A pharmacy chain wants to pick customers' cartons at night and between rushes, from the shelves it already has. It needs a mobile picking robot: a driven base with an arm that takes cartons off ordinary shelves and puts them into a tray on board. People walk the same aisles, so the robot may only creep near them, and must stop at a touch before it pushes anyone along. It works indoors on dry, hard floors. It has to stand firm with its arm out, and nobody may be left with a robot that can't be pushed aside.

The chain runs the robots itself and pays for every repair. Its technicians must be able to change a failed drive, circuit board or battery on site with hand tools. Cartons vary in weight and stand close together, with no gap between neighbours.

| Item | Target or limit |
|---|---|
| Volume | 100 a year |
| Payload at the arm's flange, tool included | 3 kg |
| Heaviest carton | 1 kg |
| Shelf heights, carton taken level | 400 to 1,500 mm |
| Compartment | 60 mm high, carton up to 100 mm behind the edge |
| Aisle | 1,000 mm wide, base turns round in it |
| Base and cabinet | at most 520 x 620 mm |
| Travel speed | at least 0.9 m/s |
| Floor | ramps 1:12, door strips 5 mm |
| Mass | at most 100 kg |
| Supply and load | 24 V, 450 W, for at least 2 h |
| Order in the tray | 50 N |
| Flange for tools | ISO 9409-1-31.5-4-M5 |
| Existing charging docks | two sprung contacts 90 mm apart, 150 mm above the floor |
| Cost to build | 24,000 euros |

# The design

**Reaching two shelves 1.1 m apart**

The cartons stand side by side, so fingers have no room. I take them by suction on the front face. At −0.6 bar a 20 mm cup pulls 19 N; with a friction of 0.5 that holds 9.4 N against sliding, just short of a 1 kg carton. A 40 mm cup pulls 75 N, but leaks over the edge of a narrow carton. So the tool must be exchangeable. Each tool is slim in front: 86 mm of free rod, a 20 mm holder and a cup of at least 16 mm reach 122 mm or more into a compartment.

The cup must stay square to the carton at any height, on either side of the aisle, and then turn over the tray. One choice is a short arm on a lift. The lift puts a guided mast and a seventh drive on top of a narrow base, and the cost aim counts against both. The other is a longer six-axis arm on a fixed deck. With the deck at 712 mm the second joint, J2, lies at 874.5 mm. The top shelf is then 626 mm above it and the lowest 475 mm below. With the wrist 310 mm out from J2, the top shelf asks for √(310² + 625.5²) = 698 mm. An upper arm of 380 mm and a forearm of 405 mm, offset by 69 mm, give 791 mm. The lift goes.

**Torque at the shoulder**

The worst pose is the arm stretched level. I estimate 26 N m at J2 from the links and 10 N m from the 1 kg tool set. The remaining 2 kg, at the cup 1.17 m out, adds 2 × 9.81 × 1.17 = 23 N m. That makes 59 N m.

I want few kinds of joint, because the operator stocks the spares. A large module rated 60 N m serves J1 and J3, and a small one rated 12 N m serves J4 to J6. J3 needs about 30 N m; J4 and J5 need about 10.4. At J2 the large module would have nothing left, so J2 gets its own: a size 25 strain wave gear at 120:1 and a 0.9 N m motor. At 75% efficiency that is 0.9 × 120 × 0.75 = 81 N m, which I rate at 80. It keeps the large module's rotor bearings, brake, encoder rings and driver board. Its gear rim is 85 mm across, so I let the painted rim form 10 mm of the barrel's skin instead of casting a wall round it.

Each module is built and run in on the bench, then slides dry into a bored seat. Radial screws carry the torque: at 113 N m peak, eight M4 at 35 mm radius take 404 N each, and J2's ten M3 at 40 mm take 283 N. With the next link off, the module pulls out, board and all.

Five links are sand-cast in A356. Milling hollow, crossed barrels from solid would waste most of the block, and dies can't be paid back at a hundred a year. The foundry needs draft and 2 mm of stock in the bores. The foot, the forearm's coupling and the wrist flange are round, so they are turned from 6061.

**Six wheels on an uneven floor**

The base must turn in the aisle, so two driven wheels stand on its middle line and castors at the corners. The furthest corner sweeps about 320 mm, a circle of 640. With all six wheels on a rigid frame, the foot of a 1:12 ramp would leave the driven wheels about 8 mm in the air. Springs would cure that, but the robot would then nod whenever the arm reaches out.

I use levers. On each side a swing arm carries driven wheel and front castor, and a rocker carries the rear castor and leans on the swing arm under the axle. By the lever ratios the wheels get 75/195 of the load on the front pivots and 85/195 of that on the rear, about 41%, plus their own weight. They move about 10 mm against the castors. A hydraulic strut between each pair of levers locks with the wheel brakes, so the arm works from a rigid base. It may reach out only while they are locked.

On the ramp a 90 kg robot needs 73 N, or 3.1 N m a wheel; the hub motors give 6 continuously. At 680°/s a 170 mm wheel runs 1.0 m/s.

Two hours at 450 W need 35 Ah at 25.6 V, so I choose a 40 Ah pack and set it low in the middle. Chassis plate and upper plate are steel, and a 4 kg block hangs under the tail, against the arm's pull to the front.

**Skin and frame at a hundred a year**

The cost aim rules out large injection moulds. Flat and folded covers are 2 mm aluminium, laser-cut and bent. The curved fascias, bumper, console and caps are sintered in PA12. The cabinet's bowed front, too large and plain to print, is vacuum-formed ABS. Four slotted extrusions carry the cabinet, so shelf and panels fix to sliding nuts. The top plate is 10 mm aluminium with a 170 x 210 mm window, which saves 0.95 kg high up. The tray's screws go through the thin deck into spacers on that plate, so the order's 50 N doesn't hang on 2 mm sheet.

**Leads, hose and stop**

Power and data run from board to board through the hollow shafts of J1 to J5. The small joints' tubes have a 7 mm bore, too narrow for the 4 mm vacuum hose and the 4 mm tool lead side by side. These two and the camera lead therefore run outside, in a 20 mm conduit with loops for the joints' motion.

Each of the stop button's two contacts opens one contactor and one brake relay. Either one cuts the wheels and the arm and closes every brake. A standby battery feeds two release buttons, so the robot can be pushed with its main battery flat.

The tools hold by ring magnets, about 85 N, with a plug that takes the side load. A powered changer would add a drive and a lead at the wrist. Three spares hang in a niche in the cabinet's flank.

**Building and mending it**

The levers go under the chassis first, then posts, bumper, fascia and upper plate. Cabinet frame, electronics, covers and deck follow. The arm is built from the foot outward, with its leads threaded link by link, and the caps go on once all six joints are in. For a new battery, four screws free the rear fascia; with the battery stop off, the pack slides out. The leads to fascia and door hang in loops long enough to set either aside.

**Against the brief**

- Volume: met by the processes chosen; none needs a hard mould.
- Payload 3 kg: to be tested. The ratings I count on cover it, 59 of 80 N m at J2, 30 of 60 at J3 and 10.4 of 12 at J4 and J5. But 60 and 12 N m are high for flat gears of these sizes, and the gear maker must confirm all three ratings. At 75% efficiency the large module's 0.63 N m motor gives only 57. J1's output bearing has little reserve, so the maker must confirm it under J2's 113 N m peak too.
- Carton 1 kg: the wide cup has the force, 75 × 0.5 = 38 N against 9.8; grip on real cartons is to be tested. Missed for a 1 kg carton too narrow for it: the small cup's 9.4 N calls for a deeper vacuum or an oval cup.
- Shelves 400 to 1,500 mm: reach met, 698 of 791 mm; low shelves to be tested in the aisle. The cup's tip is 376 mm ahead of the wrist, so from the middle of the aisle the wrist would meet the cabinet. The base must stand near the opposite shelf or pick ahead of itself. J2's bare range would let the arm hit the cabinet, so the controller must prevent it.
- Compartment: reach met, 122 mm deep, with the widest cup 40 mm across. At 100 mm depth the board above hides the upper half of the carton's face from the camera, so aiming is to be tested.
- Aisle: met for the base, 640 of 1,000 mm; the arm must be drawn in while it turns.
- Size: met, 458 x 560 of 520 x 620 mm, over screw heads, bumper and charging contacts.
- Speed: met, 1.0 m/s against 0.9.
- Floor: the ramp needs 8 of 10 mm of wheel travel; ramp and strips are to be tested.
- Mass: met, under 100 kg. My estimate is 75 kg; adding up the pieces gives nearer 86 without cables.
- Supply: 24 V, and 1,024 Wh / 450 W = 2.3 h, met with a new pack. One worn to 80% gives only 1.8 h and has to be replaced.
- Tray 50 N: to be tested.
- Flange and dock: met; the force sensor has four M5 on 31.5 mm, and the contacts sit at ±45 mm, 150 mm up.
- Repairs: met for the battery and for whole joint modules, which come out with hand tools once the next link is off. Missed for a joint's board alone: the motor's three cores are soldered into it, so on site the module is changed. Before release the board needs a plug for these cores that carries the motor's peak current; whether it fits inside the barrel has to be worked out. To be tested for the wheel motors, whose axle nuts sit beside the battery. Not shown for the power board and the wheel driver, which is shut in behind the front fascia: the way to their screws has to be worked out.
- Pushing aside: met while either of two standby batteries is charged. The one on board has 24 V × 0.8 Ah = 19 Wh, which hold two wheel brakes and two struts open, 24 W together, for about 45 minutes. After long storage it may be flat too. So the console has a socket beside the wheels' release button, through which a second battery of the same kind can feed that button. It comes with the robot and a charger of its own, and the pharmacy keeps it charged.
- Creeping near people: missed at the flanks, where nothing senses them; sensors must be added there before release. Not shown ahead and behind. Scanner and front sonars slow the base; from 1.0 to 0.1 m/s takes 0.99 / (2 × 1.2) = 0.41 m down a ramp. Behind are only two sonars. The ranges needed must be worked out.
- Stop at a touch: missed at the rear, which has sonars but no bumper, and at the flanks, which have neither; to be tested in front. Once the bumper has switched, 7.5 mm of its travel is left. At a friction of 0.6 the base brakes at only about 2 m/s² on the level and 1.2 m/s² down a 1:12 ramp, where from 0.12 m/s it would run 8.4 mm, 20 ms of delay included. So the controller lets it creep at no more than 0.1 m/s, from which it runs 6.2 mm down the ramp. Before release, rear and flanks need safety edges that stop the wheels as the front bumper does; the size limits leave 620 − 560 = 60 mm in length and 520 − 458 = 62 mm in width for them. How far they must give has to be worked out for reversing and turning, and whether the docks' sprung contacts still reach the robot's past the rear edge. The arm senses touch only at its flange, and as drawn its wrist's centre stands 65 mm ahead of the bumper; it still needs a folded pose for driving and a touch stop for its links.
- Standing firm: to be tested. Sideways, the castors can trail inward to 120 mm from the centreline. There the 68 kg behind J2 hold 68 × 9.81 × 0.12 = 80 N m, against 56 from the stretched arm. J2's full peak would add 54 N m and its brake 37, more than the 24 left, so the controller must limit its speed and acceleration there. The locked wheels stand further out, but I don't count on them. Whether the robot stands with its arm out once the release button opens the struts is still to be worked out.
- Cost: not costed; pieces and labour must be priced against the 24,000 euros before release. Castings without dies, bent sheet, printed skins, shared modules and the missing lift serve it.

The castings have sharp inside corners and a few places with under 1.5 mm of stock; the foundry should see them before release. The model still has these corners and thin places, and it doesn't yet have the plug for the motor's cores, the safety edges at rear and flanks or the flanks' sensors.

design.py (build123d, millimetres) builds the pieces and their assembly, and ends with product, the parts list, where each made piece names the folder of its shop programs. Part 1 of 5:

FILE: design.py
"""Pharmacy shelf-picking robot: a two-wheeled base, a cabinet, and a six-axis arm with exchangeable suction tools."""

from collections import defaultdict
from contextlib import contextmanager
from dataclasses import asdict, dataclass
from functools import cache
from math import asin, ceil, copysign, cos, degrees, hypot, pi, radians, sin, tan

from build123d import *


# ---------------------------------------------------------------- stock and standards

SHEET, THICK_SHEET, PRINT_WALL, CAST_WALL = 2, 3, 3, 4
LEAD_IN = 0.5
EDGE_BREAK = 0.3  # on the panels' cut edges that a hand meets; they are drawn square
SLIP, GRIP = 0.04, 0.02  # play of a pilot or a bonded seat; interference of a press fit
PITCH = {2: 0.4, 2.5: 0.45, 3: 0.5, 4: 0.7, 5: 0.8, 6: 1, 8: 1.25, 10: 1.5}
TAP_DRILL = {2: 1.6, 2.5: 2.05, 3: 2.5, 4: 3.3, 5: 4.2, 6: 5, 8: 6.8, 10: 8.5}
CLEARANCE = {2: 2.4, 2.5: 2.9, 3: 3.4, 4: 4.5, 5: 5.5, 6: 6.6, 8: 9}
CAP_HEAD = {2: 3.8, 2.5: 4.5, 3: 5.5, 4: 7, 5: 8.5, 6: 10, 8: 13}
HEX_KEY = {2: 1.5, 2.5: 2, 3: 2.5, 4: 3, 5: 4, 6: 5, 8: 6}
SHOULDER_HEAD = {8: (13, 5.5), 12: (18, 9)}
SUNK_HEAD = 2.24  # ISO 10642: head over thread diameter
CLINCH_HOLE, INSERT_HOLE, INSERT_LENGTH = 5.4, 5, 6  # for M4
UP, DOWN = (0, 0, 1), (0, 0, -1)
FROM_BASE = (Align.CENTER, Align.CENTER, Align.MIN)
FROM_TOP = (Align.CENTER, Align.CENTER, Align.MAX)

# ---------------------------------------------------------------- base

SKIRT_X, SKIRT_KNEE, SKIRT_TAPER, SKIRT_END = 213, 170, 19, 240
NOSE_Y, NOSE_R, NOSE_CORNER = 272, 800, 18
SKIRT_Z, BUMPER_TOP, SKIRT_TOP = 30, 127, 266
FLANK_Z, FLANK_TOP, FLANK_STAND, FLANK_TAPER, FLANK_RETURN = 72, 233, 12, 26, 50
CHASSIS, PLATE = 10, 8
CHASSIS_Z, UPPER_Z = 72, 260  # undersides
CHASSIS_TOP, UPPER_TOP = CHASSIS_Z + CHASSIS, UPPER_Z + PLATE
PLATE_X = SKIRT_X - SHEET
BASE_POST, BASE_POST_Y, FLANK_SCREW_Z = 20, 142, (105, 210)
SLOT_HALF, SLOT_FOOT, SLOT_R, SLOT_Z, SLOT_TOP, SLOT_BACK = 135, 127, 12, 197, 250, -190
SCANNER_Y, SCANNER_D = -228, 70
EYE = ((85, 179), (148, 181), (175, 224))  # the light guide's corners: x, z
EYE_WIDTH, EYE_BACK = 5, -245
NAME_PLATES = {"Upper name plate": (66, 186), "Lower name plate": (88, 116)}  # width, height above the floor
NAME_PLATE_HIGH, NAME_PLATE_FLOOR, PAD_BACK = 12, -268.5, -265
SONAR_Z, SONAR_D, SONAR_ANGLES = 155, 16, (-11, 0, 11)
PRINT_PLAY = 0.6  # of a seat in a printed panel
CONTACT_X, CONTACT_Z, CONTACT_STUD, REAR_SCREW_Y = 45, 150, 26, 268  # at the rear
BREAKER_Z, BREAKER, BREAKER_HOLES, BREAKER_WELL = 220, (51, 19, 38), 64, 8  # sunk, so that the dock can't switch it
LUG, WASHER, NUT, RING_LUG = 10, (18, 6.4, 1.6), 5.2, (12, 6.4, 1, 22)
OPTIC, OPTIC_HOLES, LENS_D, CLIFF_Y = (40, 14, 8), 30, 11, -252  # the case of dock and cliff sensor
BUMPER_STAND, BUMPER_TRAVEL = 12, 10  # ahead of the fascia; pushed home, it is still ahead of the sonars
BUMPER_LIP, BUMPER_STOP_X, BOBBIN, BOBBIN_HIGH, BOBBIN_LUG = 10, 165, 15, 20, 6
RIBBON_R, RIBBON_THICK, RIBBON_ARC = NOSE_R - 8, 16, 22  # the bump switch, a hollow rubber edge 1 mm behind the bumper's wall

# Running gear. On each side a swing arm carries drive wheel and front castor, and a rocker the rear castor. The rocker's nose bears on
# the swing arm under the axle, so all six wheels share the weight on any floor, and the drive wheels take about 45% of it.
# Free, the levers carry the body on their pivots. A strut between their horns locks with the wheel's brake, so that the arm works on a rigid base that stands on its castors.
WHEEL_D, WHEEL_WIDTH, TRACK, AXLE_D, KEY, KEYWAY = 170, 45, 355, 15, 5, 9.8
AXLE_Z = WHEEL_D / 2
AXLE_THREAD, AXLE_PITCH, AXLE_STUB, AXLE_BORE, AXLE_WASHER, AXLE_NUT = 14, 1.5, 19, 7, (28, 15, 2.5), (22, 9.5, 14)  # the nut draws the axle's shoulder against the swing arm
NUT_ROOM, NUT_ROOM_DEEP = 36, 10  # in chassis and block
BLOCK_X, BLOCK_BAR, BLOCK_WIDTH, BLOCK_HIGH, SWING_WIDTH = 120, 20, 19.6, 40, 18  # the bar is faced to the width that gives the levers their end play
SWING_REACH, ROCKER_REACH, PIVOT_Z = 120, 110, 48  # from the axle to each pivot; low pivots keep the tyres loaded when braking and reversing
PIVOT_D, BUSH_D, PIVOT_BOSS, SHOULDER_LENGTH = 12, 14, 15, 40  # ISO 7379: the shoulder runs through lever and block, and the nut is tightened against its end
SWING_X = BLOCK_X + SHOULDER_LENGTH / 2
STOP_REACH, STOP_PIN, STOP_HOLE = 60, 10, 16
SWING_RANGE = 2 * degrees(asin((STOP_HOLE - STOP_PIN) / 4 / STOP_REACH))
LINK_PIN, LINK_SLOT, LINK_NOSE, LAP, LAP_ROOM, LAP_R = 8, (11, 8.1), 12, 8.5, 18, 8
CASTOR_Y, CASTOR_Z, CASTOR_D, CASTOR_WIDTH, CASTOR_TRAIL, CASTOR_STEM, CASTOR_HOLE, CASTOR_SWEEP = 195, 88, 63, 25, 20, (10, 15), 60, 57
NECK_Y, NECK_END, LEVER_TOP = 135, CASTOR_Y + 15, CASTOR_Z + 18  # where a lever rises through the chassis, and reaches over it to its castor
HORN, LOCK_Z = 20, 134
LOCK_Y, HORN_TOP = NECK_Y - HORN / 2, LOCK_Z + HORN / 2
LOCK_D, LOCK_BODY, LOCK_ROD, LOCK_PISTON, LOCK_STROKE, LOCK_EYE = 28, (25, 175), 10, (20, 10, 120), 24, (18, 11.8)  # the piston: across, thick, and from the cylinder's eye
LOCK_PIN, LOCK_WASHER = (8, 12, 6, 11), (12, 6.4, 1.6)  # the pin: shoulder and thread, each across and long
LOCK_X = SWING_X - SWING_WIDTH / 2 - LOCK_WASHER[2] - LOCK_PIN[1] / 2
COUNTERWEIGHT, COUNTERWEIGHT_Y, COUNTERWEIGHT_PITCH = (160, 80, 40), 210, (130, 50)  # under the chassis's tail, against the arm's reach to the front
BATTERY, STRAP_Y, STRAP_WIDTH, STRAP_FOOT = (160, 300, 165), 70, 30, 17
BATTERY_STOP, BATTERY_STOP_SCREW = (100, 46, 30), (14, 38)  # behind the battery, which slides out to the rear
FOAM, FOAM_FITTED = 5, 3.5
STRAP_HEIGHT = BATTERY[2] + FOAM_FITTED

# ---------------------------------------------------------------- cabinet

CABINET_X, DECK_Z, SEAM_Y = 222, 712, -184
FRONT_Y, FRONT_ARCS = -266, ((800, 8.6), (300, 29))  # the bow: radius, and the angle at which it ends
CREASE_Z, BEVEL_LEAN, BEVEL_R = 603, 16.5, 860
FORM_WALL, FORM_DRAFT, FORM_EDGE = 2.8, 3, 8
SILL, NOTCH_FOOT, NOTCH_SHOULDER, NOTCH_TOP, NOTCH_R = 4, 188, 125, 328, 50
SILL_TOP = UPPER_TOP + SILL
SIDE_KNEE, SIDE_TAPER, SIDE_FLANGE = 135, 14, 22
BACK_Y, DOOR_HALF, DOOR_SCREW_Z = 240, 152, (320, 650)
POST, POST_THREAD, POST_X, POST_Y = 30, 20, 135, (-165, BACK_Y - SHEET - 15)
TOP_Z, TOP_PLATE, SHELF_Z, SHELF_SCREW, BRACKET_Z = 690, 10, 440, 20, (375, 560)
TOP_WINDOW_AT, TOP_WINDOW = (56, 101), (170, 210, 20)  # lightens the top plate between the bin's spacers
TOP_TOP = TOP_Z + TOP_PLATE
FAN_Z, FAN, FAN_HOLES = 590, 80, 71.5
NICHE_X, NICHE_Y, NICHE_Z = -155, (-182, 118), 505
RACK_X, RACK_Z, RACK_PITCH, RACK_SLOTS = -199, 682, 72, 4
NICHE_MID = sum(NICHE_Y) / 2
FRAME_AT, FRAME, OPENING_AT, OPENING = (17, -122), (242, 176), (21, -121), (190, 118)
BIN_AT, BIN, BIN_HOLE, TRIM_LENGTH = (61, 96), (266, 188, 56), (-84, 42, 12), 120
CONSOLE_AT, CONSOLE, STOP_Z = (-133, 187), (102, 78, 60), 30
RELEASE_D, ARM_RELEASE = 16, (90, 630)  # two buttons: the wheels' in the console's back, the arm's in the door, under the deck's edge
READER_AT, READER, READER_TILT = (-30, -12, 112), (54, 48, 60), -42  # on the console
GLAND_AT, GLAND_Z, GLAND_LENGTH, GLAND_HOLE, CONDUIT_D = (90, -136), 742, 34, 21, 20
POWER_BOARD, POWER_BOARD_AT, BOARD, BOARD_LIFT = ((-55, 95), (-35, 35)), (50, 110), 1.6, 8
POWER_BOARD_SCREWS = [(x, y) for x in (-50, 50, 90) for y in (-30, 30)]
EAR, EAR_THICK, SOCKET_PITCH = 10, 3, 20
UNITS = {  # size, centre, and the height of the plate that it stands on
    "Wheel driver": ((130, 64, 32), (0, -212), CHASSIS_TOP),
    "Vision computer": ((200, 160, 75), (0, -55), UPPER_TOP),
    "Vacuum pump": ((110, 56, 70), (-105, 100), UPPER_TOP),
    "Contactor": ((44, 40, 56), (100, 75), UPPER_TOP),
    "Standby battery": ((60, 70, 55), (22, 100), UPPER_TOP),
    "Motion controller": ((120, 100, 40), (-70, -70), SHELF_Z + THICK_SHEET),
    "Network switch": ((90, 60, 26), (80, -90), SHELF_Z + THICK_SHEET),
    "Converter": ((74, 48, 30), (80, 0), SHELF_Z + THICK_SHEET),
    "Vacuum valve": ((50, 30, 40), (-90, 60), SHELF_Z + THICK_SHEET),
}
CONTACTOR_PITCH, DUCT_AT, DUCT_D, FRONT_DUCT, FRONT_DUCT_D = 70, (0, 190), 60, (0, -162), 44
SCANNER_DUCT, SCANNER_DUCT_D, READER_DUCT, READER_DUCT_D = (0, SCANNER_Y + 10), 16, (READER_AT[0] + 32, READER_AT[1]), 12
SHELF_HOLES, SHELF_HOLE_D = ((0, 172), (-70, 150), (0, 50)), 44
CONSOLE_DUCT, GLAND_DUCT, SMALL_DUCT_D = (CONSOLE_AT[0] + 10, CONSOLE_AT[1] - 4), (GLAND_AT[0] - 6, GLAND_AT[1] + 26), 24
POWER_PLUGS = {  # on the power board
    "supply": (-34, 24), "drive": (-14, 24), "arm": (6, 24), "signal": (6, 31), "coils": (22, 27), "fan": (36, 27), "stop": (46, 12), "controller": (46, -10),
    "mirrors": (24, 5), "computer": (-36, -26), "converter": (-20, -26), "pump": (-4, -27), "valve": (12, -27), "lights": (28, -27),
    "arm release": (89, 16), "standby": (89, 1), "wheel release": (89, -14), "wheel brakes": (74, -28)}

# ---------------------------------------------------------------- arm

J1_AT = (0, -122)
SHOULDER_HEIGHT, SHOULDER_OFFSET, UPPER_ARM, ELBOW_OFFSET, FOREARM, WRIST = 162.5, 86, 380, 69, 405, 132
POSE = (11, -42, 128, 0, 77, 0)
LIMITS = ((-178, 178), (-178, 178), (-145, 178), (-178, 178), (-178, 178), (-360, 360))
J1_FACE, J2_FACE, PITCH_FACE, J4_FACE, J5_FACE, J6_FACE = 69, 84, 80, 69, 60, 105  # each output face along its axis
CAST_DRAFT, STOCK = 1.2, 2
HUB_END, HUB_ROUND, HUB_POCKET = 98, 10, 56
FOOT_D, FOOT_FLANGE, FOOT_FLARE, FOOT_BOLTS, FOOT_SPIGOT, FOOT_SEAT = 110, 9, 40, 90, 72, 7
ARM_PLATE, ARM_PLATE_CORNER, ARM_PLATE_BOLTS = (118, 112, DECK_Z - TOP_TOP), 8, (96, 90)
LABEL_Z, LABEL_HIGH, LABEL_ARC, LABEL_SHEET, LABEL_GLUE = 50, 46, 110, 0.5, 0.05
CAP_FLOOR, HUB_CAP_FLOOR, CAP_WALL, CAP_LUG, CAP_SEAT = 3, 3.8, 2, 6, 63
UPPER_ARM_ROWS = (  # along the link: z, centre x, centre y, depth, width, fullness
    (8, 0, 77.5, 73, 47, 2.8), (50, 0, 78.5, 73, 50, 2.9), (100, 0, 77, 71, 52, 3), (175, 0, 75, 65, 51, 3),
    (250, 0, 74, 61, 48, 2.9), (320, 0, 73.5, 63, 47, 2.8), (372, 0, 73.5, 70, 47, 2.8))
FOREARM_ROWS = (
    (84, 0, 0, 56.4, 56.4, 2), (130, 4, 0, 55, 55, 2), (180, 16, 0, 52, 53, 2.1), (230, 31, 0, 47, 50, 2.3),
    (275, 43, 0, 41, 48, 2.5), (320, 51, 0, 34, 47, 2.6), (362, 54.5, 0, 28, 47, 2.6), (396, 56.5, 0, 24, 48, 2.6))
FOREARM_CORE = (
    (84, 0, 0, 47, 47, 2), (130, 4, 0, 47, 47, 2), (180, 16, 0, 44, 45, 2.1), (230, 31, 0, 39, 42, 2.3),
    (275, 43, 0, 33, 40, 2.5), (320, 50.5, 0, 25, 39, 2.6), (362, 52.5, 0, 16, 34, 2.6), (392, 52.5, 0, 8, 26, 2.6))
COUPLING, FOREARM_CAP, FOREARM_TAIL, FOREARM_PORT = 14, 18, (58, 40), (50, 18)
TIE_WIDTH, TIE_THICK, BIGHT = 5, 1.2, 150
UPPER_TIE, END_TIE = UPPER_ARM_ROWS[4], FOREARM_ROWS[5]  # the sections that ties go round
ROOT_TIE, WRIST_TIE = (44, -ELBOW_OFFSET, 0, 57.3, 57.3, 2), (36, 0, 0, 57, 57, 2)  # on the barrels of J4 and J6, so that the two loops serve J4 and J5
TIE_EYES = {"upper": Pos(-42, 74), "root": Pos(40 - ELBOW_OFFSET, 0) * Rot(90, 0, 0), "end": Pos(51, -35) * Rot(0, 90, 0), "wrist": Pos(0, 40) * Rot(0, 90, 0)}
SENSOR_D, SENSOR_LENGTH, SENSOR_SCREWS, SENSOR_GRIP = 50, 18, 42, 6
ISO_CIRCLE, ISO_PILOT, ISO_DOWEL = 31.5, 20, 5  # ISO 9409-1-31.5-4-M5
DIAMOND_SHANK, DIAMOND_HEAD, DIAMOND = 5, 5, (3.8, 7.2)  # the adapter's pin is relieved toward the pilot, so that it only clocks; the diagonals of its four flats
BUTTON_Z, BUTTON_ANGLE, BUTTON_D, BUTTON_FLAT = 3, 70, 12, 27.7
BUTTON_WAY, BUTTON_WAY_Z, BUTTON_WAY_SLANT, SENSOR_BORE = 2.5, -1, 30, 8  # the button's lead runs aslant into the pocket, and on through the sensor
TAB_FLAT, TAB_WIDTH, TAB_Z, SOCKET_REACH = 27.3, 22, 14, 45

# ---------------------------------------------------------------- tool

ADAPTER_D, ADAPTER_LENGTH, ADAPTER_BORE, ADAPTER_FLOOR = 66, 50, 46, 8
COUPLER_D, COUPLER_LENGTH, COUPLER_SPIGOT, COUPLER_SCREW_Z = 63, 34, 11, -6
PLUG_D, PLUG_LENGTH, STEM_D, STEM_LENGTH, AIR_D = 30, 22, 16, 10, 5
MAGNET, MAGNET_SUNK = (44, 34, 2), 0.1  # sunk so that they never strike; the pair holds about 85 N
MAGNET_SEAT = MAGNET[2] + MAGNET_SUNK
O_RING, O_RING_Z, O_RING_GROOVE = (26.5, 2), -16, (26.7, 2.7)  # on the plug, greased and squeezed 15%
TOOL_D, TOOL_LENGTH, TOOL_NECK, TOOL_GROOVE = 50, 38, 38, (10, 15.5)
TOOL_STEP = (42, 1.5)  # drops into the rack's pocket, so that a tool must be lifted to come out
ROD_D, ROD_WALL, ROD_FREE, ROD_GRIP, ROD_SEAT, TUBE_D, TUBE_OFFSET, TUBE_ANGLE = 10, 2, 86, 12, 8, 4, 8, 225
THUMB_Z, THUMB_ANGLE, THUMB_LENGTH = 31, 170, 25
HOLDER_D, HOLDER_LENGTH, CUP_STEM, CUP_D, CUP_LENGTH = 22, 20, 15, 20, 16
WIDE_CUP = (40, 24)  # for heavy cartons
HOOD = ((-5, 26), (-5, 42), (5, 77), (26, 88), (43, 82), (51, 60), (42, 26))  # along the tool, above it
CAMERA, CAMERA_AT, CAMERA_TILT = (42, 42, 23), (30, 62), 15
HOOD_SCREW_Z, HOOD_FLOOR, HOSE_Z, HOSE_ANGLE = (8, 20), 37, 20, 230


@dataclass(frozen=True)
class Module:
    """One size of joint. Its z runs back from the output face."""

    size: str
    d: float
    shell_d: float
    mouth: float  # where the casting that holds it begins
    gap: float  # between that casting and the next link
    felt: float  # the ring in that gap, before it is squeezed
    radial_z: float
    radial_m: float
    radial_step: int  # degrees between the screws that hold it in its casting
    ratio: int
    rated: float
    peak: float
    speed: float
    amps: float  # in the motor at the rated torque
    hub_d: float
    race: float
    gear: float
    flex_d: float
    gear_circle: float
    gear_m: float
    gear_count: int
    gear_screw: float
    out_circle: float
    out_m: float
    out_screw: float
    stator_d: float
    stator_bore: float
    stator_length: float
    shaft_d: float
    bearing_d: float
    bearing_width: float
    tube_d: float
    tube_bore: float
    brake_d: float
    brake_length: float
    brake_circle: float
    small_m: float
    spacer_circle: float
    board_d: float
    ring_d: float
    ring_cup_d: float  # the motor ring's steel cup, which turns inside the brake's screw heads
    lead_d: float
    core_d: float  # of one of the bus's two loose power cores
    phase_pitch: float  # of the motor's three cores on the board
    phase_hole: float
    plug_r: float
    contact_d: float  # of a power core's bullet contact; with its sleeve it is 1.6 thicker, and passes the cable tube beside the other leads

    pilot = 1.5
    plug_angle = 23
    wall = 5
    ring_length = 3.5
    ring_wall = 1
    ring_band = 1.5  # the height of the motor ring's magnet
    output_ring_high = 2
    ring_hub = 4  # the motor ring's seat, inside the brake's bore
    seal_width = 3
    counter_plate = 1.5
    radial_start = 45
    bus_rise = 13  # over the board, where the leads turn into the cable tube
    spacer_stud = plate_screw = 6  # the board's spacers hold the bearing plate as well
    shared = ()  # the pieces that it takes from the large module
    plate_circle = property(lambda m: m.spacer_circle)
    plate_d = property(lambda m: m.board_d)
    spline = property(lambda m: m.race)  # where the circular spline begins
    spline_d = property(lambda m: m.d - 0.1)
    seam = property(lambda m: m.mouth)  # the face that the felt ring sticks to
    peak_amps = property(lambda m: ceil(m.amps * m.peak / m.rated))
    gear_seat = property(lambda m: m.gear + 5 - m.gear_screw)
    wave = property(lambda m: m.race + 1.5)  # the wave generator's hub begins here with the shaft seal, and is hollowed behind for the front bearing
    seal_d = property(lambda m: m.shaft_d + 2)
    shaft = property(lambda m: m.wave + m.seal_width + 0.2)
    front_bearing = property(lambda m: m.gear + 1.5 - m.bearing_width)
    wave_end = property(lambda m: m.front_bearing - 1.5)
    boss_d = property(lambda m: m.bearing_d + 3)
    stator = property(lambda m: m.gear + m.small_m + 0.5)
    stator_end = property(lambda m: m.stator + m.stator_length)
    rear_bearing = property(lambda m: m.stator_end)
    plate_end = property(lambda m: m.rear_bearing + m.bearing_width + 1)
    case_end = property(lambda m: m.plate_end - m.small_m)
    dowel_stand = property(lambda m: m.out_m + 1)  # out of the next link, into the output ring
    key_z = property(lambda m: max(m.mouth, m.gear) + 3)
    disc = property(lambda m: m.plate_end + m.counter_plate + 0.1)
    ring = property(lambda m: m.plate_end + m.brake_length + 0.5)
    motor_ring_bore = property(lambda m: m.shaft_d - 1.5)
    output_ring_bore = property(lambda m: m.tube_d - 1)
    output_ring_d = property(lambda m: m.output_ring_bore + 8)
    motor_sensor_r = property(lambda m: m.ring_d / 2 + 1.5)
    output_sensor_r = property(lambda m: m.output_ring_d / 2 - 0.4)
    tube_shoulder = property(lambda m: m.ring + 0.5)
    board = property(lambda m: m.ring + m.ring_length + 2)
    tube_end = property(lambda m: m.board + BOARD + 1)
    flats = property(lambda m: m.shaft_d - 1.4)
    journal = property(lambda m: m.shaft_d + 0.01)  # k5
    bearing_seat = property(lambda m: m.bearing_d + 0.02)  # H7, with retaining compound
    rotor_bore = property(lambda m: m.shaft_d + 2.5)
    lead_r = property(lambda m: (m.brake_d + m.lead_d) / 2 + 0.2)
    brake_lead_r = property(lambda m: m.brake_d / 2)
    cup_d = property(lambda m: m.d + 1)
    cup = property(lambda m: m.seam - m.gap)
    way_d = property(lambda m: m.tube_bore + 8)  # the cable's way through the next link
    bay_d = property(lambda m: m.d - 1.2)  # bored with the seat, round bearing plate and board
    bay_end = property(lambda m: m.board + 3)
    room_d = property(lambda m: m.d - 2)  # as cast, behind the board
    radial_angles = property(lambda m: [side + angle for side in (0, 180) for angle in range(m.radial_start, 181 - m.radial_start, m.radial_step)])  # two fans, clear of the neighbouring barrel


class LongModule(Module):
    """J2's joint: a long-cup gear and a flat motor, with the large module's bearings, brake, encoders and board.

    The circular spline's rim is painted and forms the barrel's skin between the next link's cup and the casting's mouth."""

    spline_d, spline_width = 85, 10  # strain wave size 25
    radial_start, bus_rise = 60, 11
    spacer_stud, plate_screw, plate_circle, plate_d = 4, 8, 73, 77.5  # the bearing plate has screws of its own, outside the stator
    shared = ("Ball bearing outer", "Ball bearing inner", "Brake", "Brake disc", "Motor encoder ring", "Output encoder ring", "Shaft seal", "Driver board")
    spline = property(lambda m: m.gear - m.spline_width)
    seam = property(lambda m: m.spline)
    wave = property(lambda m: m.spline - 4.5)
    key_z = property(lambda m: m.stator + 1.5)


LARGE = Module(size="L", d=70, shell_d=78, mouth=34, gap=2.5, felt=3, radial_z=43, radial_m=4, radial_step=30, ratio=120, rated=60, peak=113, speed=180, amps=10,
               hub_d=48, race=12, gear=28, flex_d=52, gear_circle=62, gear_m=3, gear_count=12, gear_screw=25, out_circle=36, out_m=5, out_screw=12,
               stator_d=54, stator_bore=31, stator_length=24, shaft_d=17, bearing_d=26, bearing_width=5, tube_d=13, tube_bore=10,
               brake_d=44, brake_length=10, brake_circle=38, small_m=2.5, spacer_circle=59, board_d=66, ring_d=32, ring_cup_d=28, lead_d=4, core_d=2.7, phase_pitch=6, phase_hole=2.15, plug_r=25, contact_d=3)
SMALL = Module(size="S", d=50, shell_d=57, mouth=21, gap=4, felt=5, radial_z=29, radial_m=3, radial_step=45, ratio=100, rated=12, peak=30, speed=225, amps=2.8,
               hub_d=34, race=9, gear=22, flex_d=37, gear_circle=44, gear_m=2.5, gear_count=8, gear_screw=20, out_circle=25, out_m=3, out_screw=10,
               stator_d=38, stator_bore=24, stator_length=18, shaft_d=15, bearing_d=21, bearing_width=4, tube_d=10, tube_bore=7,
               brake_d=32, brake_length=8, brake_circle=28, small_m=2, spacer_circle=42, board_d=47.4, ring_d=28, ring_cup_d=23, lead_d=2.2, core_d=1.6, phase_pitch=4.8, phase_hole=1.6, plug_r=17, contact_d=2)
EXTRA_LARGE = LongModule(**asdict(LARGE) | dict(
    size="XL", d=80, shell_d=86,  # the gear's rim sets the barrel, 4 fuller a side than J1's
    mouth=45.5, radial_z=57, radial_m=3, radial_step=15, rated=80, amps=13.4, hub_d=54, race=11, gear=45, flex_d=64, gear_circle=74, gear_screw=20, out_circle=42,
    stator_d=68, stator_bore=44, stator_length=20))
KEY_PIN, KEY_PIN_LENGTH, KEY_STAND, KEY_SLOT = 2, 6, 1, 2.1  # clocks a module in its casting
SIGNAL_D, CONTACT_PITCH, BRAKE_DISC = 2.2, 5, 2.5
RING_PLAY = 0.02  # of an encoder ring, bonded against its shoulder
FLAT_RELIEF = 0.05  # off each flat under the wave generator: the ground journal centres it, and retaining compound fills the gap
TUBE_GAP = 0.4  # round the cable tube, inside the rotor shaft


@dataclass(frozen=True)
class Barrel:
    """A module's place in its casting. The rear is cut at a slant, highest toward the place's +x, and closed by a cap."""

    module: Module
    at: Location
    rim: float = 0
    slant: float = 0
    cap: float = 0
    parting: float = 0  # where the barrel is widest, if it stands along the mould's pull
    turn: float = 0  # of the module, so that its plugs face the open room

    module_at = property(lambda b: b.at * Rot(0, 0, b.turn))
    rim_at = property(lambda b: b.at * Pos(0, 0, b.rim) * Rot(0, -b.slant, 0))
    lug_y = property(lambda b: b.module.room_d / 2 - 4)


def frame(origin, z_dir, x_dir):
    return Plane(origin, x_dir, z_dir).location


BARRELS = (
    Barrel(LARGE, frame((0, 0, J1_FACE - SHOULDER_HEIGHT), UP, (1, 0, 0)), rim=112, slant=22, cap=12, parting=SHOULDER_HEIGHT - J1_FACE),
    Barrel(EXTRA_LARGE, frame((SHOULDER_OFFSET, J2_FACE, 0), (0, -1, 0), (-1, 0, 0)), rim=101, slant=16, cap=6),
    Barrel(LARGE, frame((0, PITCH_FACE, 0), (0, -1, 0), (-1, 0, 0)), rim=98, slant=16, cap=6),
    Barrel(SMALL, frame((-ELBOW_OFFSET, 0, J4_FACE), DOWN, (1, 0, 0)), rim=82, slant=20, cap=9, parting=J4_FACE),
    Barrel(SMALL, frame((J5_FACE, 0, 0), (-1, 0, 0), UP), rim=74, slant=20, cap=9),
    Barrel(SMALL, frame((0, 0, J6_FACE), DOWN, (1, 0, 0)), turn=180),
)
NECKS = {"shoulder": ((0, SHOULDER_OFFSET), 6, (26, 27)), "elbow": ((-ELBOW_OFFSET, 0), 0, (22, 19))}  # from and to in x, centre y, half axes
UPPER_HUBS = [frame((0, face, z), (0, -1, 0), (0, 0, way)) for face, z, way in ((J2_FACE, 0, 1), (PITCH_FACE, UPPER_ARM, -1))]
UPPER_ENDS = [(b.module, at) for b, at in zip(BARRELS[1:3], UPPER_HUBS)]
FOREARM_ROOT = frame((0, 0, J4_FACE), DOWN, (1, 0, 0))
FOREARM_HUB = frame((J5_FACE, 0, FOREARM), (-1, 0, 0), DOWN)

# ---------------------------------------------------------------- hole patterns: each place is a hole's mouth, its z points out of the hole


def circle_of(diameter, count, z=0, start=0, out=1):
    return [Rot(0, 0, start + 360 * k / count) * Pos(diameter / 2, 0, z) * Rot(0 if out > 0 else 180, 0, 0) for k in range(count)]


def around(diameter, z, angles):
    return [Rot(0, 0, angle) * Pos(diameter / 2, 0, z) * Rot(0, 90, 0) for angle in angles]


def spots(points, z=0, out=1):
    return [Pos(x, y, z) * Rot(0 if out > 0 else 180, 0, 0) for x, y in points]


def corners(length, width, centre=(0, 0)):
    return [(centre[0] + i * length / 2, centre[1] + j * width / 2) for i in (-1, 1) for j in (-1, 1)]


def on(place, places):
    return [place * p for p in places]


def lifted(places, height):
    return [p * Pos(0, 0, height) for p in places]


def unit_holes(name, centre):
    length, width, _ = UNITS[name][0]
    across = (-(width - EAR) / 2, (width - EAR) / 2) if width > 50 else (0,)
    return [(centre[0] + side * (length + EAR) / 2, centre[1] + y) for side in (-1, 1) for y in across]


def socket_count(length):
    return min(length // 22, 5)


def unit_centres(name):
    x, y = UNITS[name][1]
    return [(x, y), (x, y + CONTACTOR_PITCH)] if name == "Contactor" else [(x, y)]


def unit_holes_at(z):
    return [hole for name, unit in UNITS.items() if unit[2] == z for centre in unit_centres(name) for hole in unit_holes(name, centre)]


BASE_POSTS = corners(2 * PLATE_X - BASE_POST, 2 * BASE_POST_Y)
CASTORS = corners(2 * SWING_X, 2 * CASTOR_Y)
BLOCK_SCREW_Y = (-100, -30, 30, 90)
BLOCK_SCREWS = [(side * BLOCK_X, y) for side in (-1, 1) for y in BLOCK_SCREW_Y]
STRAP_SCREW_X = BATTERY[0] / 2 + 14
FRONT_STOPS = [(x, -(BATTERY[1] + CAP_HEAD[6] + 1) / 2) for x in (-60, 60)]  # screw heads before the battery
COUNTERWEIGHT_SCREWS = corners(*COUNTERWEIGHT_PITCH, (0, COUNTERWEIGHT_Y))
REAR_STOP_SCREWS = [(side * BATTERY_STOP_SCREW[0], BATTERY[1] / 2 + BATTERY_STOP_SCREW[1]) for side in (-1, 1)]
BOBBINS = [(side * x, y) for side in (-1, 1) for x, y in ((80, -245), (40, -205))]  # in two rows, so that the bumper can't nod
CLIFF_SCREWS = [(side * OPTIC_HOLES / 2, CLIFF_Y) for side in (-1, 1)]
HIGH_LUGS, HIGH_LUG_Y = (-165, 165), 218
REAR_PADS = [(x, z) for z in (CHASSIS_Z + CHASSIS / 2, UPPER_Z + PLATE / 2) for x in (-60, 60)]
REAR_SCREWS = [Pos(x, -REAR_SCREW_Y, z) * Rot(90, 0, 0) for x, z in REAR_PADS]  # with the rear fascia facing forward
BREAKER_AT = Pos(0, BREAKER_WELL - NOSE_Y - 1, BREAKER_Z) * Rot(90, 0, 0)
BREAKER_SCREWS = on(BREAKER_AT, spots([(side * BREAKER_HOLES / 2, 0) for side in (-1, 1)]))
DOCK_AT = Pos(0, PAD_BACK, CONTACT_Z) * Rot(-90, 0, 0)
DOCK_SCREWS = on(DOCK_AT, spots([(side * OPTIC_HOLES / 2, 0) for side in (-1, 1)]))
SONARS = [Pos(0, NOSE_R - NOSE_Y, SONAR_Z) * Rot(0, 0, angle) * Pos(0, -NOSE_R, 0) * Rot(90, 0, 0) for angle in SONAR_ANGLES]
FLANK_SCREWS = [(way * BASE_POST_Y, z) for way in (-1, 1) for z in FLANK_SCREW_Z]
SCANNER_SCREWS = corners(50, 30, (0, SCANNER_Y + 5))
CABINET_POSTS = [(side * POST_X, y) for side in (-1, 1) for y in POST_Y]
SIDE_SCREW_X, SIDE_SCREW_Y = 203, (-110, 0, 90)
DECK_SCREWS, DECK_CORNERS = [(CABINET_X - 15, y) for y in (-160, 110)], [(x, SEAM_Y + 10) for x in (-146, 146)]
FRAME_SCREWS = [(x, y) for x in (-90, 127) for y in (-145, -48)]
BIN_SCREWS = corners(210, 140, BIN_AT)
CONSOLE_SCREWS = ((-6, -28), (24, -28), (24, 28))
RELEASE_AT = Pos(0, CONSOLE[1] / 2, STOP_Z) * Rot(-90, 0, 0)
FEED_AT = RELEASE_AT * Pos(39.5, 0)  # the socket for a second standby battery
ARM_RELEASE_AT = Pos(ARM_RELEASE[0], BACK_Y + SHEET, ARM_RELEASE[1]) * Rot(-90, 0, 0)
CONSOLE_HOLES = [(CONSOLE_AT[0] + x, CONSOLE_AT[1] + y) for x, y in CONSOLE_SCREWS]
DECK_SPACERS = DECK_CORNERS + FRAME_SCREWS + BIN_SCREWS + CONSOLE_HOLES
RACK_SCREW_Y = (-132, -RACK_PITCH, 0, RACK_PITCH, 132)  # one on each side of every slot
GLAND_SCREWS = ((-20, 0), (5, 0))
HUB_CAP_SCREWS, FOREARM_CAP_SCREWS = ((-10, -17.3), (-10, 17.3)), ((0, -21), (0, 21))
READER_SCREWS = ((0, -15), (0, 15))
TAB_SCREWS = [Pos(TAB_FLAT, y, -4) * Rot(0, 90, 0) for y in (-4, 4)]
BUTTON_AT, = around(2 * BUTTON_FLAT, BUTTON_Z, (BUTTON_ANGLE,))
BUTTON_WAY_AT = around(2 * BUTTON_FLAT, BUTTON_WAY_Z, (BUTTON_ANGLE,))[0] * Rot(0, -BUTTON_WAY_SLANT, 0)
CAMERA_PLACE = Pos(-CAMERA_AT[1], 0, CAMERA_AT[0]) * Rot(0, CAMERA_TILT, 0)
CAMERA_SCREWS = [Pos(x, side * CAMERA[1] / 2, -2) * Rot(-90 * side, 0, 0) for side in (-1, 1) for x in (-15, 15)]
HOOD_SCREWS = [p for z in HOOD_SCREW_Z for p in around(2 * HOOD_FLOOR, z, (180,))]

# ---------------------------------------------------------------- features that many pieces share


def half_section(points):
    """A half section in (radius, z); a third number chamfers that corner."""
    outline = []
    for before, point, after in zip([points[-1], *points], points, [*points[1:], points[0]]):
        here = Vector(point[:2])
        outline += [here + (Vector(other[:2]) - here).normalized() * point[2] for other in (before, after)] if len(point) > 2 else [here]
    with BuildSketch(Plane.XZ) as section:
        Polygon(*outline, align=None)
    return section.sketch


def turned(*points):
    revolve(half_section(points), Axis.Z)


def collar(outside, inside, start, end, *lead_in):
    turned((inside / 2, start, *lead_in), (outside / 2, start, *lead_in), (outside / 2, end, *lead_in), (inside / 2, end, *lead_in))


def bored(places, *points):
    """Takes a round shape, given from one end of its axis to the other, out of the piece at each place."""
    with BuildPart() as tool:
        turned((0, points[0][1]), *points, *([(0, points[-1][1])] if points[-1][0] else []))
    with Locations(*places):
        add(tool.part, mode=Mode.SUBTRACT)


def drill_point(d, depth):
    return (d / 2, -depth), (0, -depth - d / 2 / tan(radians(59)))


def holes(places, d, depth, above=0):
    bored(places, (d / 2, above), (d / 2, -depth))


def blind_holes(places, d, depth):
    bored(places, (d / 2, 0), *drill_point(d, depth))


def tapped(places, m, depth):
    """Blind threads, drilled two pitches deeper."""
    bored(places, (m / 2, 0), (m / 2, -depth), (TAP_DRILL[m] / 2, -depth), *drill_point(TAP_DRILL[m], depth + 2 * PITCH[m]))


def counterbored(places, m, depth, above):
    """Clearance holes below each place, room for a cap screw's head above it."""
    head = CAP_HEAD[m] / 2 + 0.25
    bored(places, (head, above), (head, 0), (CLEARANCE[m] / 2, 0), (CLEARANCE[m] / 2, -depth))


def countersunk(places, m, depth, above=0.5):
    head, shank = SUNK_HEAD * m / 2, CLEARANCE[m] / 2
    bored(places, (head + above, above), (shank, shank - head), (shank, -depth))


def edge(start, end):
    """A sheet's edge from start to end, with the sheet on its right."""
    return Plane(start, Vector(end) - Vector(start), UP)


def flange(at, length, angle, width, t=SHEET, corner=0):
    """Bends a leg up (or down) from an edge, with an inside radius of one thickness, and gives the leg's far edge."""
    pivot = Axis(at.from_local_coords((0, 0, 2 * t if angle > 0 else -t)), at.x_dir * copysign(1, angle))
    with BuildSketch(Plane(at.origin, at.x_dir, -at.y_dir)) as cut:
        Rectangle(length, t, align=Align.MIN)
    revolve(cut.sketch, pivot, abs(angle))
    leg = Plane(at.location * Pos(0, 0, 2 * t if angle > 0 else -t) * Rot(angle, 0, 0) * Pos(0, 0, -2 * t if angle > 0 else t))
    with BuildSketch(leg) as flat:
        Rectangle(length, width, align=Align.MIN)
        if corner:
            fillet(flat.vertices().group_by(Axis.Y)[-1], corner)
    extrude(flat.sketch, t)
    return Plane(leg.location * Pos(0, width, 0))


def block(x, y, z, mode=Mode.ADD):
    """A box between two values on each axis."""
    with Locations((min(x), min(y), min(z))):
        Box(abs(x[1] - x[0]), abs(y[1] - y[0]), abs(z[1] - z[0]), align=Align.MIN, mode=mode)


def rounded_section(z, x, y, depth, width, fullness):
    full = lambda v: copysign(abs(v) ** (2 / fullness), v)
    points = [(x + depth / 2 * full(cos(a)), y + width / 2 * full(sin(a)), z) for a in (radians(10 + 20 * k) for k in range(18))]
    return Wire([Edge.make_spline(points, periodic=True)])


def flowing(rows):
    """A link's tube, lofted through rounded sections."""
    return Solid.make_loft([rounded_section(*row) for row in rows])


# ---------------------------------------------------------------- base: frame and running gear


def plate_outline():
    with BuildSketch() as outline:
        with BuildLine():
            knee, corner = (PLATE_X, SKIRT_KNEE - 6), (180, SKIRT_END + 4)
            for way in (-1, 1):
                Polyline(*[(way * x, side * y) for side, (x, y) in ((-1, corner), (-1, knee), (1, knee), (1, corner))])
                ThreePointArc((-corner[0], way * corner[1]), (0, way * (NOSE_Y - PRINT_WALL - 2)), (corner[0], way * corner[1]))
        make_face()
    return outline.sketch


def make_chassis_plate():
    inner, outer = BLOCK_X + BLOCK_WIDTH / 2, SWING_X + SWING_WIDTH / 2 + 2
    with BuildPart() as plate:
        with BuildSketch():
            add(plate_outline())
            with Locations((0, NOSE_R - NOSE_Y)):
                Circle(RIBBON_R, mode=Mode.INTERSECT)
            for side in (-1, 1):  # bays for the wheel, the levers, and the axle's nut and lead
                for start, end, length in ((inner, PLATE_X + 10, WHEEL_D + 14), (inner, outer, 2 * NECK_Y + 12), (inner - 30, outer, NUT_ROOM)):
                    with Locations((side * (start + end) / 2, 0)):
                        RectangleRounded(end - start, length, 3, mode=Mode.SUBTRACT)
        extrude(amount=CHASSIS)
        holes(spots(CASTORS, CHASSIS), CASTOR_HOLE, CHASSIS)
        holes(spots([(0, CLIFF_Y)], CHASSIS), LENS_D + 1, CHASSIS)
        holes(spots(BASE_POSTS + BLOCK_SCREWS, CHASSIS), CLEARANCE[6], CHASSIS)
        countersunk(spots(COUNTERWEIGHT_SCREWS, CHASSIS), 6, CHASSIS)
        tapped(on(Pos(0, 0, -CHASSIS_Z) * Rot(0, 0, 180), REAR_SCREWS[:2]), 4, 14)
        holes(spots(FRONT_STOPS, CHASSIS), 6, CHASSIS)
        holes(spots(corners(2 * STRAP_SCREW_X, 2 * STRAP_Y) + REAR_STOP_SCREWS, CHASSIS), 5, CHASSIS)
        holes(spots(unit_holes_at(CHASSIS_TOP) + BOBBINS + CLIFF_SCREWS, CHASSIS), 4, CHASSIS)
    return plate.part


def make_upper_plate():
    with BuildPart() as plate:
        extrude(plate_outline(), PLATE)
        for centre, d in ((DUCT_AT, DUCT_D), (FRONT_DUCT, FRONT_DUCT_D), (SCANNER_DUCT, SCANNER_DUCT_D)):  # cable ways
            holes(spots([centre], PLATE), d, PLATE)
        countersunk(spots(BASE_POSTS, PLATE), 6, PLATE)
        holes(spots(CABINET_POSTS, PLATE), CLEARANCE[8], PLATE)
        holes(spots(SCANNER_SCREWS + [(x, -HIGH_LUG_Y) for x in HIGH_LUGS], PLATE), CLEARANCE[4], PLATE)
        holes(spots(unit_holes_at(UPPER_TOP) + [(side * SIDE_SCREW_X, y) for side in (-1, 1) for y in SIDE_SCREW_Y], PLATE), 4, PLATE)
        tapped(on(Pos(0, 0, -UPPER_Z) * Rot(0, 0, 180), REAR_SCREWS[2:]), 4, 14)
    return plate.part


def make_counterweight():
    with BuildPart() as weight:
        Box(*COUNTERWEIGHT, align=FROM_TOP)
        tapped(spots(corners(*COUNTERWEIGHT_PITCH)), 6, 14)
    return weight.part


def make_base_post():
    length = UPPER_Z - CHASSIS_TOP
    with BuildPart() as post:
        Box(BASE_POST, BASE_POST, length, align=FROM_BASE)
        tapped(spots([(0, 0)], length) + spots([(0, 0)], 0, -1), 6, 14)
        holes([p for z in FLANK_SCREW_Z for p in around(BASE_POST, z - CHASSIS_TOP, (0,))], 4, BASE_POST)
    return post.part


def make_suspension_block():  # x runs along the robot and y up
    half = BLOCK_WIDTH / 2
    with BuildPart() as part:
        block((-SWING_REACH - PIVOT_BOSS, ROCKER_REACH + PIVOT_BOSS), (CHASSIS_Z - BLOCK_HIGH, CHASSIS_Z), (-half, half))
        block((-NUT_ROOM / 2, NUT_ROOM / 2), (CHASSIS_Z - NUT_ROOM_DEEP, CHASSIS_Z), (-half, half), Mode.SUBTRACT)
        holes(spots([(-SWING_REACH, PIVOT_Z), (ROCKER_REACH, PIVOT_Z)], half), PIVOT_D + GRIP, BLOCK_WIDTH)
        holes(spots([(STOP_REACH - SWING_REACH, PIVOT_Z)], half), STOP_PIN - 2 * GRIP, BLOCK_WIDTH)
        tapped([Pos(y, CHASSIS_Z) * Rot(-90, 0, 0) for y in BLOCK_SCREW_Y], 6, 14)
    return part.part


def lever_outline(*body):
    """A lever from the side, its castor toward -x and y up: the horn for the lock, the neck over the chassis, then the corners of its body."""
    with BuildSketch() as side:
        horn = (HORN - NECK_Y, LEVER_TOP), (HORN - NECK_Y, HORN_TOP), (-NECK_Y, HORN_TOP), (-NECK_Y, LEVER_TOP)
        Polygon(*horn, (-NECK_END, LEVER_TOP), (-NECK_END, CASTOR_Z), (-NECK_Y, CASTOR_Z), *body, align=None)
        fillet(side.vertices(), 4)
    return side.sketch

def swing_outline():
    low, saddle = PIVOT_Z - PIVOT_BOSS, PIVOT_Z + 26
    return lever_outline((-NECK_Y, low), (LAP_ROOM, low), (LAP_ROOM, LEVER_TOP), (-LAP_ROOM, LEVER_TOP), (-45, saddle), (-85, saddle))


def rocker_outline():
    low, high, knee = PIVOT_Z - PIVOT_BOSS, PIVOT_Z + PIVOT_BOSS, -ROCKER_REACH - PIVOT_BOSS
    nose = [(x, PIVOT_Z + side * LINK_NOSE) for x, side in ((-LAP_ROOM - 12, -1), (LINK_NOSE, -1), (LINK_NOSE, 1), (-LAP_ROOM - 12, 1))]
    return lever_outline((-NECK_Y, high), (knee, low), (-ROCKER_REACH + PIVOT_BOSS, low), *nose, (-ROCKER_REACH + PIVOT_BOSS, high + 4))


def lever(outline, reach):
    extrude(outline, SWING_WIDTH / 2, both=True)
    holes(spots([(-reach, PIVOT_Z)], SWING_WIDTH / 2), BUSH_D, SWING_WIDTH)
    holes(spots([(-LOCK_Y, LOCK_Z)], SWING_WIDTH / 2), LOCK_PIN[2], SWING_WIDTH)
    holes([Pos(-CASTOR_Y, LEVER_TOP) * Rot(-90, 0, 0)], CASTOR_STEM[0], LEVER_TOP - CASTOR_Z)


def make_swing_arm():
    half = SWING_WIDTH / 2
    with BuildPart() as arm:
        lever(swing_outline(), SWING_REACH)
        with BuildSketch(Plane.XY.offset(LAP - half)):  # half lap for the rocker's nose
            with Locations((-LAP_ROOM, PIVOT_Z + LAP_ROOM)):
                RectangleRounded(60, 60, LAP_R, align=(Align.MIN, Align.MAX))
        extrude(amount=SWING_WIDTH, mode=Mode.SUBTRACT)
        for y, z, d in ((STOP_REACH - SWING_REACH, PIVOT_Z, STOP_HOLE), (0, AXLE_Z, AXLE_D), (0, PIVOT_Z, LINK_PIN - 2 * GRIP)):
            holes(spots([(y, z)], half), d, SWING_WIDTH)
        block((0, KEYWAY), (AXLE_Z - KEY / 2, AXLE_Z + KEY / 2), (-SWING_WIDTH, SWING_WIDTH), Mode.SUBTRACT)  # DIN 6885
    return arm.part


def make_rocker():  # drawn with its castor to the front
    with BuildPart() as rocker:
        lever(rocker_outline(), ROCKER_REACH)
        block((-LAP_ROOM - 4, LAP_ROOM), (0, LEVER_TOP), (LAP - SWING_WIDTH / 2, SWING_WIDTH), Mode.SUBTRACT)
        with BuildSketch():
            with Locations((0, PIVOT_Z)):
                SlotOverall(*LINK_SLOT)
        extrude(amount=SWING_WIDTH, both=True, mode=Mode.SUBTRACT)
    return rocker.part


def make_battery_stop():  # its upright stands on y = 0
    (width, foot, high), t = BATTERY_STOP, THICK_SHEET
    with BuildPart() as stop:
        block((-width / 2, width / 2), (2 * t, foot), (0, t))
        flange(edge((width / 2, 2 * t), (-width / 2, 2 * t)), width, 90, high - 2 * t, t, 4)
        holes(spots([(x, y - BATTERY[1] / 2) for x, y in REAR_STOP_SCREWS], t), CLEARANCE[5], t)
    return stop.part


def make_battery_strap():  # its underside presses a foam strip on the battery
    half = BATTERY[0] / 2 - SHEET + 1
    with BuildPart() as strap:
        Box(2 * half, STRAP_WIDTH, SHEET, align=FROM_BASE)
        for side in (-1, 1):
            leg = flange(edge((side * half, side * STRAP_WIDTH / 2), (side * half, -side * STRAP_WIDTH / 2)), STRAP_WIDTH, -90, STRAP_HEIGHT - 3 * SHEET)
            flange(leg, STRAP_WIDTH, 90, STRAP_FOOT - 1, corner=3)
        holes(spots([(side * STRAP_SCREW_X, 0) for side in (-1, 1)], SHEET - STRAP_HEIGHT), CLEARANCE[5], SHEET)
    return strap.part


# ---------------------------------------------------------------- base: skin


def nose(inset, low, high):
    """The base's front end, as a solid, so far inside its skin."""
    side = lambda y: SKIRT_X - inset / cos(radians(SKIRT_TAPER)) - (-y - SKIRT_KNEE) * tan(radians(SKIRT_TAPER))
    with BuildPart() as body:
        with BuildSketch(Plane.XY.offset(low)) as plan:
            Polygon(*[(way * side(y), y) for way, y in ((-1, -SKIRT_KNEE), (-1, -300), (1, -300), (1, -SKIRT_KNEE))], align=None)
            with Locations((0, NOSE_R - NOSE_Y)):
                Circle(NOSE_R - inset, mode=Mode.INTERSECT)
            fillet([v for v in plan.vertices() if v.Y < -SKIRT_END], NOSE_CORNER - inset)
        extrude(amount=high - low)
    return body.part


def nose_shell(low, high, tucked):
    """The wall round one end of the base; its foot may tuck in to a lip, which leaves the castors room to swivel."""
    with BuildPart() as shell:
        add(nose(0, low, high))
        if tucked:
            fillet([e for e in shell.edges().group_by(Axis.Z)[0] if e.center().Y < -SKIRT_KNEE - 1], 9)
        with BuildPart(mode=Mode.SUBTRACT) as room:
            add(nose(PRINT_WALL, low + PRINT_WALL if tucked else low, high))
            if tucked:
                fillet([e for e in room.edges().group_by(Axis.Z)[0] if e.center().Y < -SKIRT_KNEE - 1], 9 - PRINT_WALL)
        if tucked:
            add(nose(BUMPER_LIP, low, high), mode=Mode.SUBTRACT)
            holes(spots(CASTORS, high), 2 * CASTOR_SWEEP, high)
        split(bisect_by=Plane.XZ.offset(SKIRT_END + 0.5))
    return shell.part


def nose_lugs(centres, top, thick, hole):
    """Lugs from the wall inward, each with an upright hole."""
    with BuildPart() as lugs:
        for x, y in centres:
            block((x - 8, x + 8), (-NOSE_Y, y + 7), (top - thick, top))
        add(nose(1, top - thick, top), mode=Mode.INTERSECT)
        holes(spots(centres, top), hole, thick)
    return lugs.part


def name_plate_seat(name):
    (width, z), high = NAME_PLATES[name], NAME_PLATE_HIGH / 2
    block((-width / 2 - 3, width / 2 + 3), (-NOSE_Y + 2.5, NAME_PLATE_FLOOR + 2), (z - high - 3, z + high + 3))
    block((-width / 2 - 0.3, width / 2 + 0.3), (-NOSE_Y - 1, NAME_PLATE_FLOOR), (z - high - 0.3, z + high + 0.3), Mode.SUBTRACT)


def eye(width):
    with BuildSketch(Plane.XZ.offset(-EYE_BACK)) as outline:
        with BuildLine() as path:
            FilletPolyline(*EYE, radius=22)
            offset(amount=width / 2)
        make_face()
    return outline.sketch


def scanner_bay(grow):
    with BuildSketch() as plan:
        Polygon(*[(way * (x + grow), y + grow * (y == SLOT_BACK)) for way, x, y in (
            (1, SLOT_HALF, -300), (1, SLOT_HALF, -250), (1, 50, SLOT_BACK), (-1, 50, SLOT_BACK), (-1, SLOT_HALF, -250), (-1, SLOT_HALF, -300))], align=None)
    return plan.sketch


def make_fascia():
    with BuildPart() as fascia:
        add(nose_shell(BUMPER_TOP + 1, SKIRT_TOP, False))
        with BuildPart():
            extrude(Pos(0, 0, SLOT_Z - PRINT_WALL) * scanner_bay(PRINT_WALL + 1), UPPER_Z - 1 - SLOT_Z + PRINT_WALL)
            add(nose(1, SLOT_Z - PRINT_WALL, UPPER_Z), mode=Mode.INTERSECT)
        with BuildPart(mode=Mode.SUBTRACT):  # the slot's ends lean in to rounded corners
            extrude(Pos(0, 0, SLOT_Z) * scanner_bay(0), SLOT_TOP - SLOT_Z)
            with BuildSketch(Plane.XZ) as mouth:
                Polygon((-SLOT_FOOT, SLOT_Z), (SLOT_FOOT, SLOT_Z), (SLOT_HALF, SLOT_TOP + 1), (-SLOT_HALF, SLOT_TOP + 1), align=None)
                fillet(mouth.vertices().group_by(Axis.Y)[0], SLOT_R)
            extrude(amount=300, mode=Mode.INTERSECT)
        with BuildPart(mode=Mode.SUBTRACT):
            extrude(Pos(0, 0, SLOT_TOP) * scanner_bay(0), UPPER_Z - SLOT_TOP)
            add(nose(PRINT_WALL, SLOT_TOP, UPPER_Z), mode=Mode.INTERSECT)
        add(nose_lugs([(x, -HIGH_LUG_Y) for x in HIGH_LUGS], UPPER_Z, LUG, INSERT_HOLE))
        name_plate_seat("Upper name plate")
        for outline in (eye(EYE_WIDTH + PRINT_PLAY), eye(EYE_WIDTH + PRINT_PLAY).mirror(Plane.YZ)):
            extrude(outline, 40, dir=(0, -1, 0), mode=Mode.SUBTRACT)
        holes(SONARS, SONAR_D + PRINT_PLAY, 2 * PRINT_WALL, 1)
    return fascia.part


def make_bumper():  # hangs on four rubber bobbins, and gives way onto the bump switch
    ledge = BUMPER_TOP - PRINT_WALL
    with BuildPart() as bumper:
        add(nose_shell(SKIRT_Z, BUMPER_TOP, True))
        add(nose_lugs([(x, y + BUMPER_STAND) for x, y in BOBBINS], CHASSIS_Z - BOBBIN_HIGH, BOBBIN_LUG, CLEARANCE[4]))
        with BuildPart():  # a ledge that slides under the fascia
            add(nose(1, ledge, BUMPER_TOP))
            add(nose(PRINT_WALL + BUMPER_STAND, ledge, BUMPER_TOP), mode=Mode.SUBTRACT)
            split(bisect_by=Plane.XZ.offset(SKIRT_END + 0.5))
        with BuildPart():  # two ribs meet the chassis before the switch is crushed
            for x in (-BUMPER_STOP_X, BUMPER_STOP_X):
                block((x - 4, x + 4), (-NOSE_Y, -SKIRT_END), (CHASSIS_Z, CHASSIS_TOP))
            add(nose(1, CHASSIS_Z, CHASSIS_TOP), mode=Mode.INTERSECT)
            holes([Pos(0, NOSE_R - NOSE_Y + BUMPER_STAND - BUMPER_TRAVEL, CHASSIS_TOP)], 2 * RIBBON_R, CHASSIS)
        name_plate_seat("Lower name plate")
    return bumper.part


def make_rear_fascia():  # drawn facing forward
    with BuildPart() as fascia:
        add(nose_shell(SKIRT_Z, SKIRT_TOP, True))
        with BuildPart():  # pads on the edges of both plates
            for x, z in REAR_PADS:
                block((x - 9, x + 9), (-NOSE_Y, PAD_BACK + 5), (z - 6.5, z + 6.5))
            add(nose(0, SKIRT_Z, UPPER_TOP + 10), mode=Mode.INTERSECT)
            extrude(plate_outline(), UPPER_TOP + 10, dir=UP, mode=Mode.SUBTRACT)
        holes(REAR_SCREWS, 9, 0, 5)
        holes(REAR_SCREWS, CLEARANCE[4], 6)
        for half, z, back in ((CONTACT_X + 22, CONTACT_Z, PAD_BACK), (BREAKER_HOLES / 2 + 9, BREAKER_Z, PAD_BACK + BREAKER_WELL)):
            block((-half, half), (-NOSE_Y - 1, back), (z - 20, z + 20))
        holes([Pos(side * CONTACT_X, -NOSE_Y - 1, CONTACT_Z) * Rot(90, 0, 0) for side in (-1, 1)], CLEARANCE[6], 10)
        holes([DOCK_AT], LENS_D + 1, 10)
        holes(DOCK_SCREWS, INSERT_HOLE, 10)
        holes(SONARS[::2], SONAR_D + PRINT_PLAY, 2 * PRINT_WALL, 1)
        with Locations(BREAKER_AT):
            Box(BREAKER_HOLES + 12, BREAKER[1] + 12, BREAKER_WELL, align=FROM_BASE, mode=Mode.SUBTRACT)
            Box(BREAKER[0] + PRINT_PLAY, BREAKER[1] + PRINT_PLAY, 20, mode=Mode.SUBTRACT)
        holes(BREAKER_SCREWS, INSERT_HOLE, 10)
        with BuildSketch(Plane.XZ.offset(SKIRT_END)):
            with Locations(*[(side * 125, 205) for side in (-1, 1)]):
                with GridLocations(0, 10, 1, 6):
                    SlotOverall(60, 4)
        extrude(amount=40, mode=Mode.SUBTRACT)
    return fascia.part


def make_light_guide(side=1):
    with BuildPart() as guide:
        extrude(eye(EYE_WIDTH), 40, dir=(0, -1, 0))
        add(nose(0, BUMPER_TOP, UPPER_Z), mode=Mode.INTERSECT)
        with BuildPart():  # a rim that is bonded behind the wall
            extrude(eye(EYE_WIDTH + 4), 40, dir=(0, -1, 0))
            add(nose(PRINT_WALL, BUMPER_TOP, UPPER_Z), mode=Mode.INTERSECT)
        if side < 0:
            mirror(about=Plane.YZ, mode=Mode.REPLACE)
    return guide.part


def make_left_light_guide():
    return make_light_guide(-1)


def make_name_plate(name):
    with BuildPart() as plate:
        Box(NAME_PLATES[name][0], NAME_PLATE_HIGH, SHEET, align=FROM_BASE)
    return plate.part


def make_upper_name_plate():
    return make_name_plate("Upper name plate")


def make_lower_name_plate():
    return make_name_plate("Lower name plate")


def flank(knee, low, high, taper, leg, corner):
    """A side of the base, x along the robot and y up, with both ends bent in."""
    block((-knee, knee), (low, high), (0, SHEET))
    flange(edge((knee, high), (knee, low)), high - low, taper, leg, corner=corner)
    flange(edge((-knee, low), (-knee, high)), high - low, taper, leg, corner=corner)
    holes(spots(FLANK_SCREWS, SHEET), CLEARANCE[4], SHEET)


def make_side_skirt():
    with BuildPart() as skirt:
        flank(SKIRT_KNEE - 0.7, SKIRT_Z + 2, SKIRT_TOP, SKIRT_TAPER, (SKIRT_END - SKIRT_KNEE) / cos(radians(SKIRT_TAPER)) - 1, 2)
        with BuildSketch():
            with Locations((0, (FLANK_Z + FLANK_TOP) / 2)):
                RectangleRounded(240, FLANK_TOP - FLANK_Z - 20, 15)  # wheel access
        extrude(amount=SHEET, mode=Mode.SUBTRACT)
    return skirt.part


def make_flank_panel():
    with BuildPart() as panel:
        half, low, high = SKIRT_KNEE - 2, FLANK_Z - 1, FLANK_TOP + 1
        block((-half, half), (low, high), (0, SHEET))
        flank(SKIRT_KNEE, FLANK_Z, FLANK_TOP, FLANK_TAPER, 71, 14)
        flange(edge((-half, high), (half, high)), 2 * half, FLANK_RETURN, 13, corner=2)
        flange(edge((half, low), (-half, low)), 2 * half, FLANK_RETURN, 13, corner=2)
    return panel.part
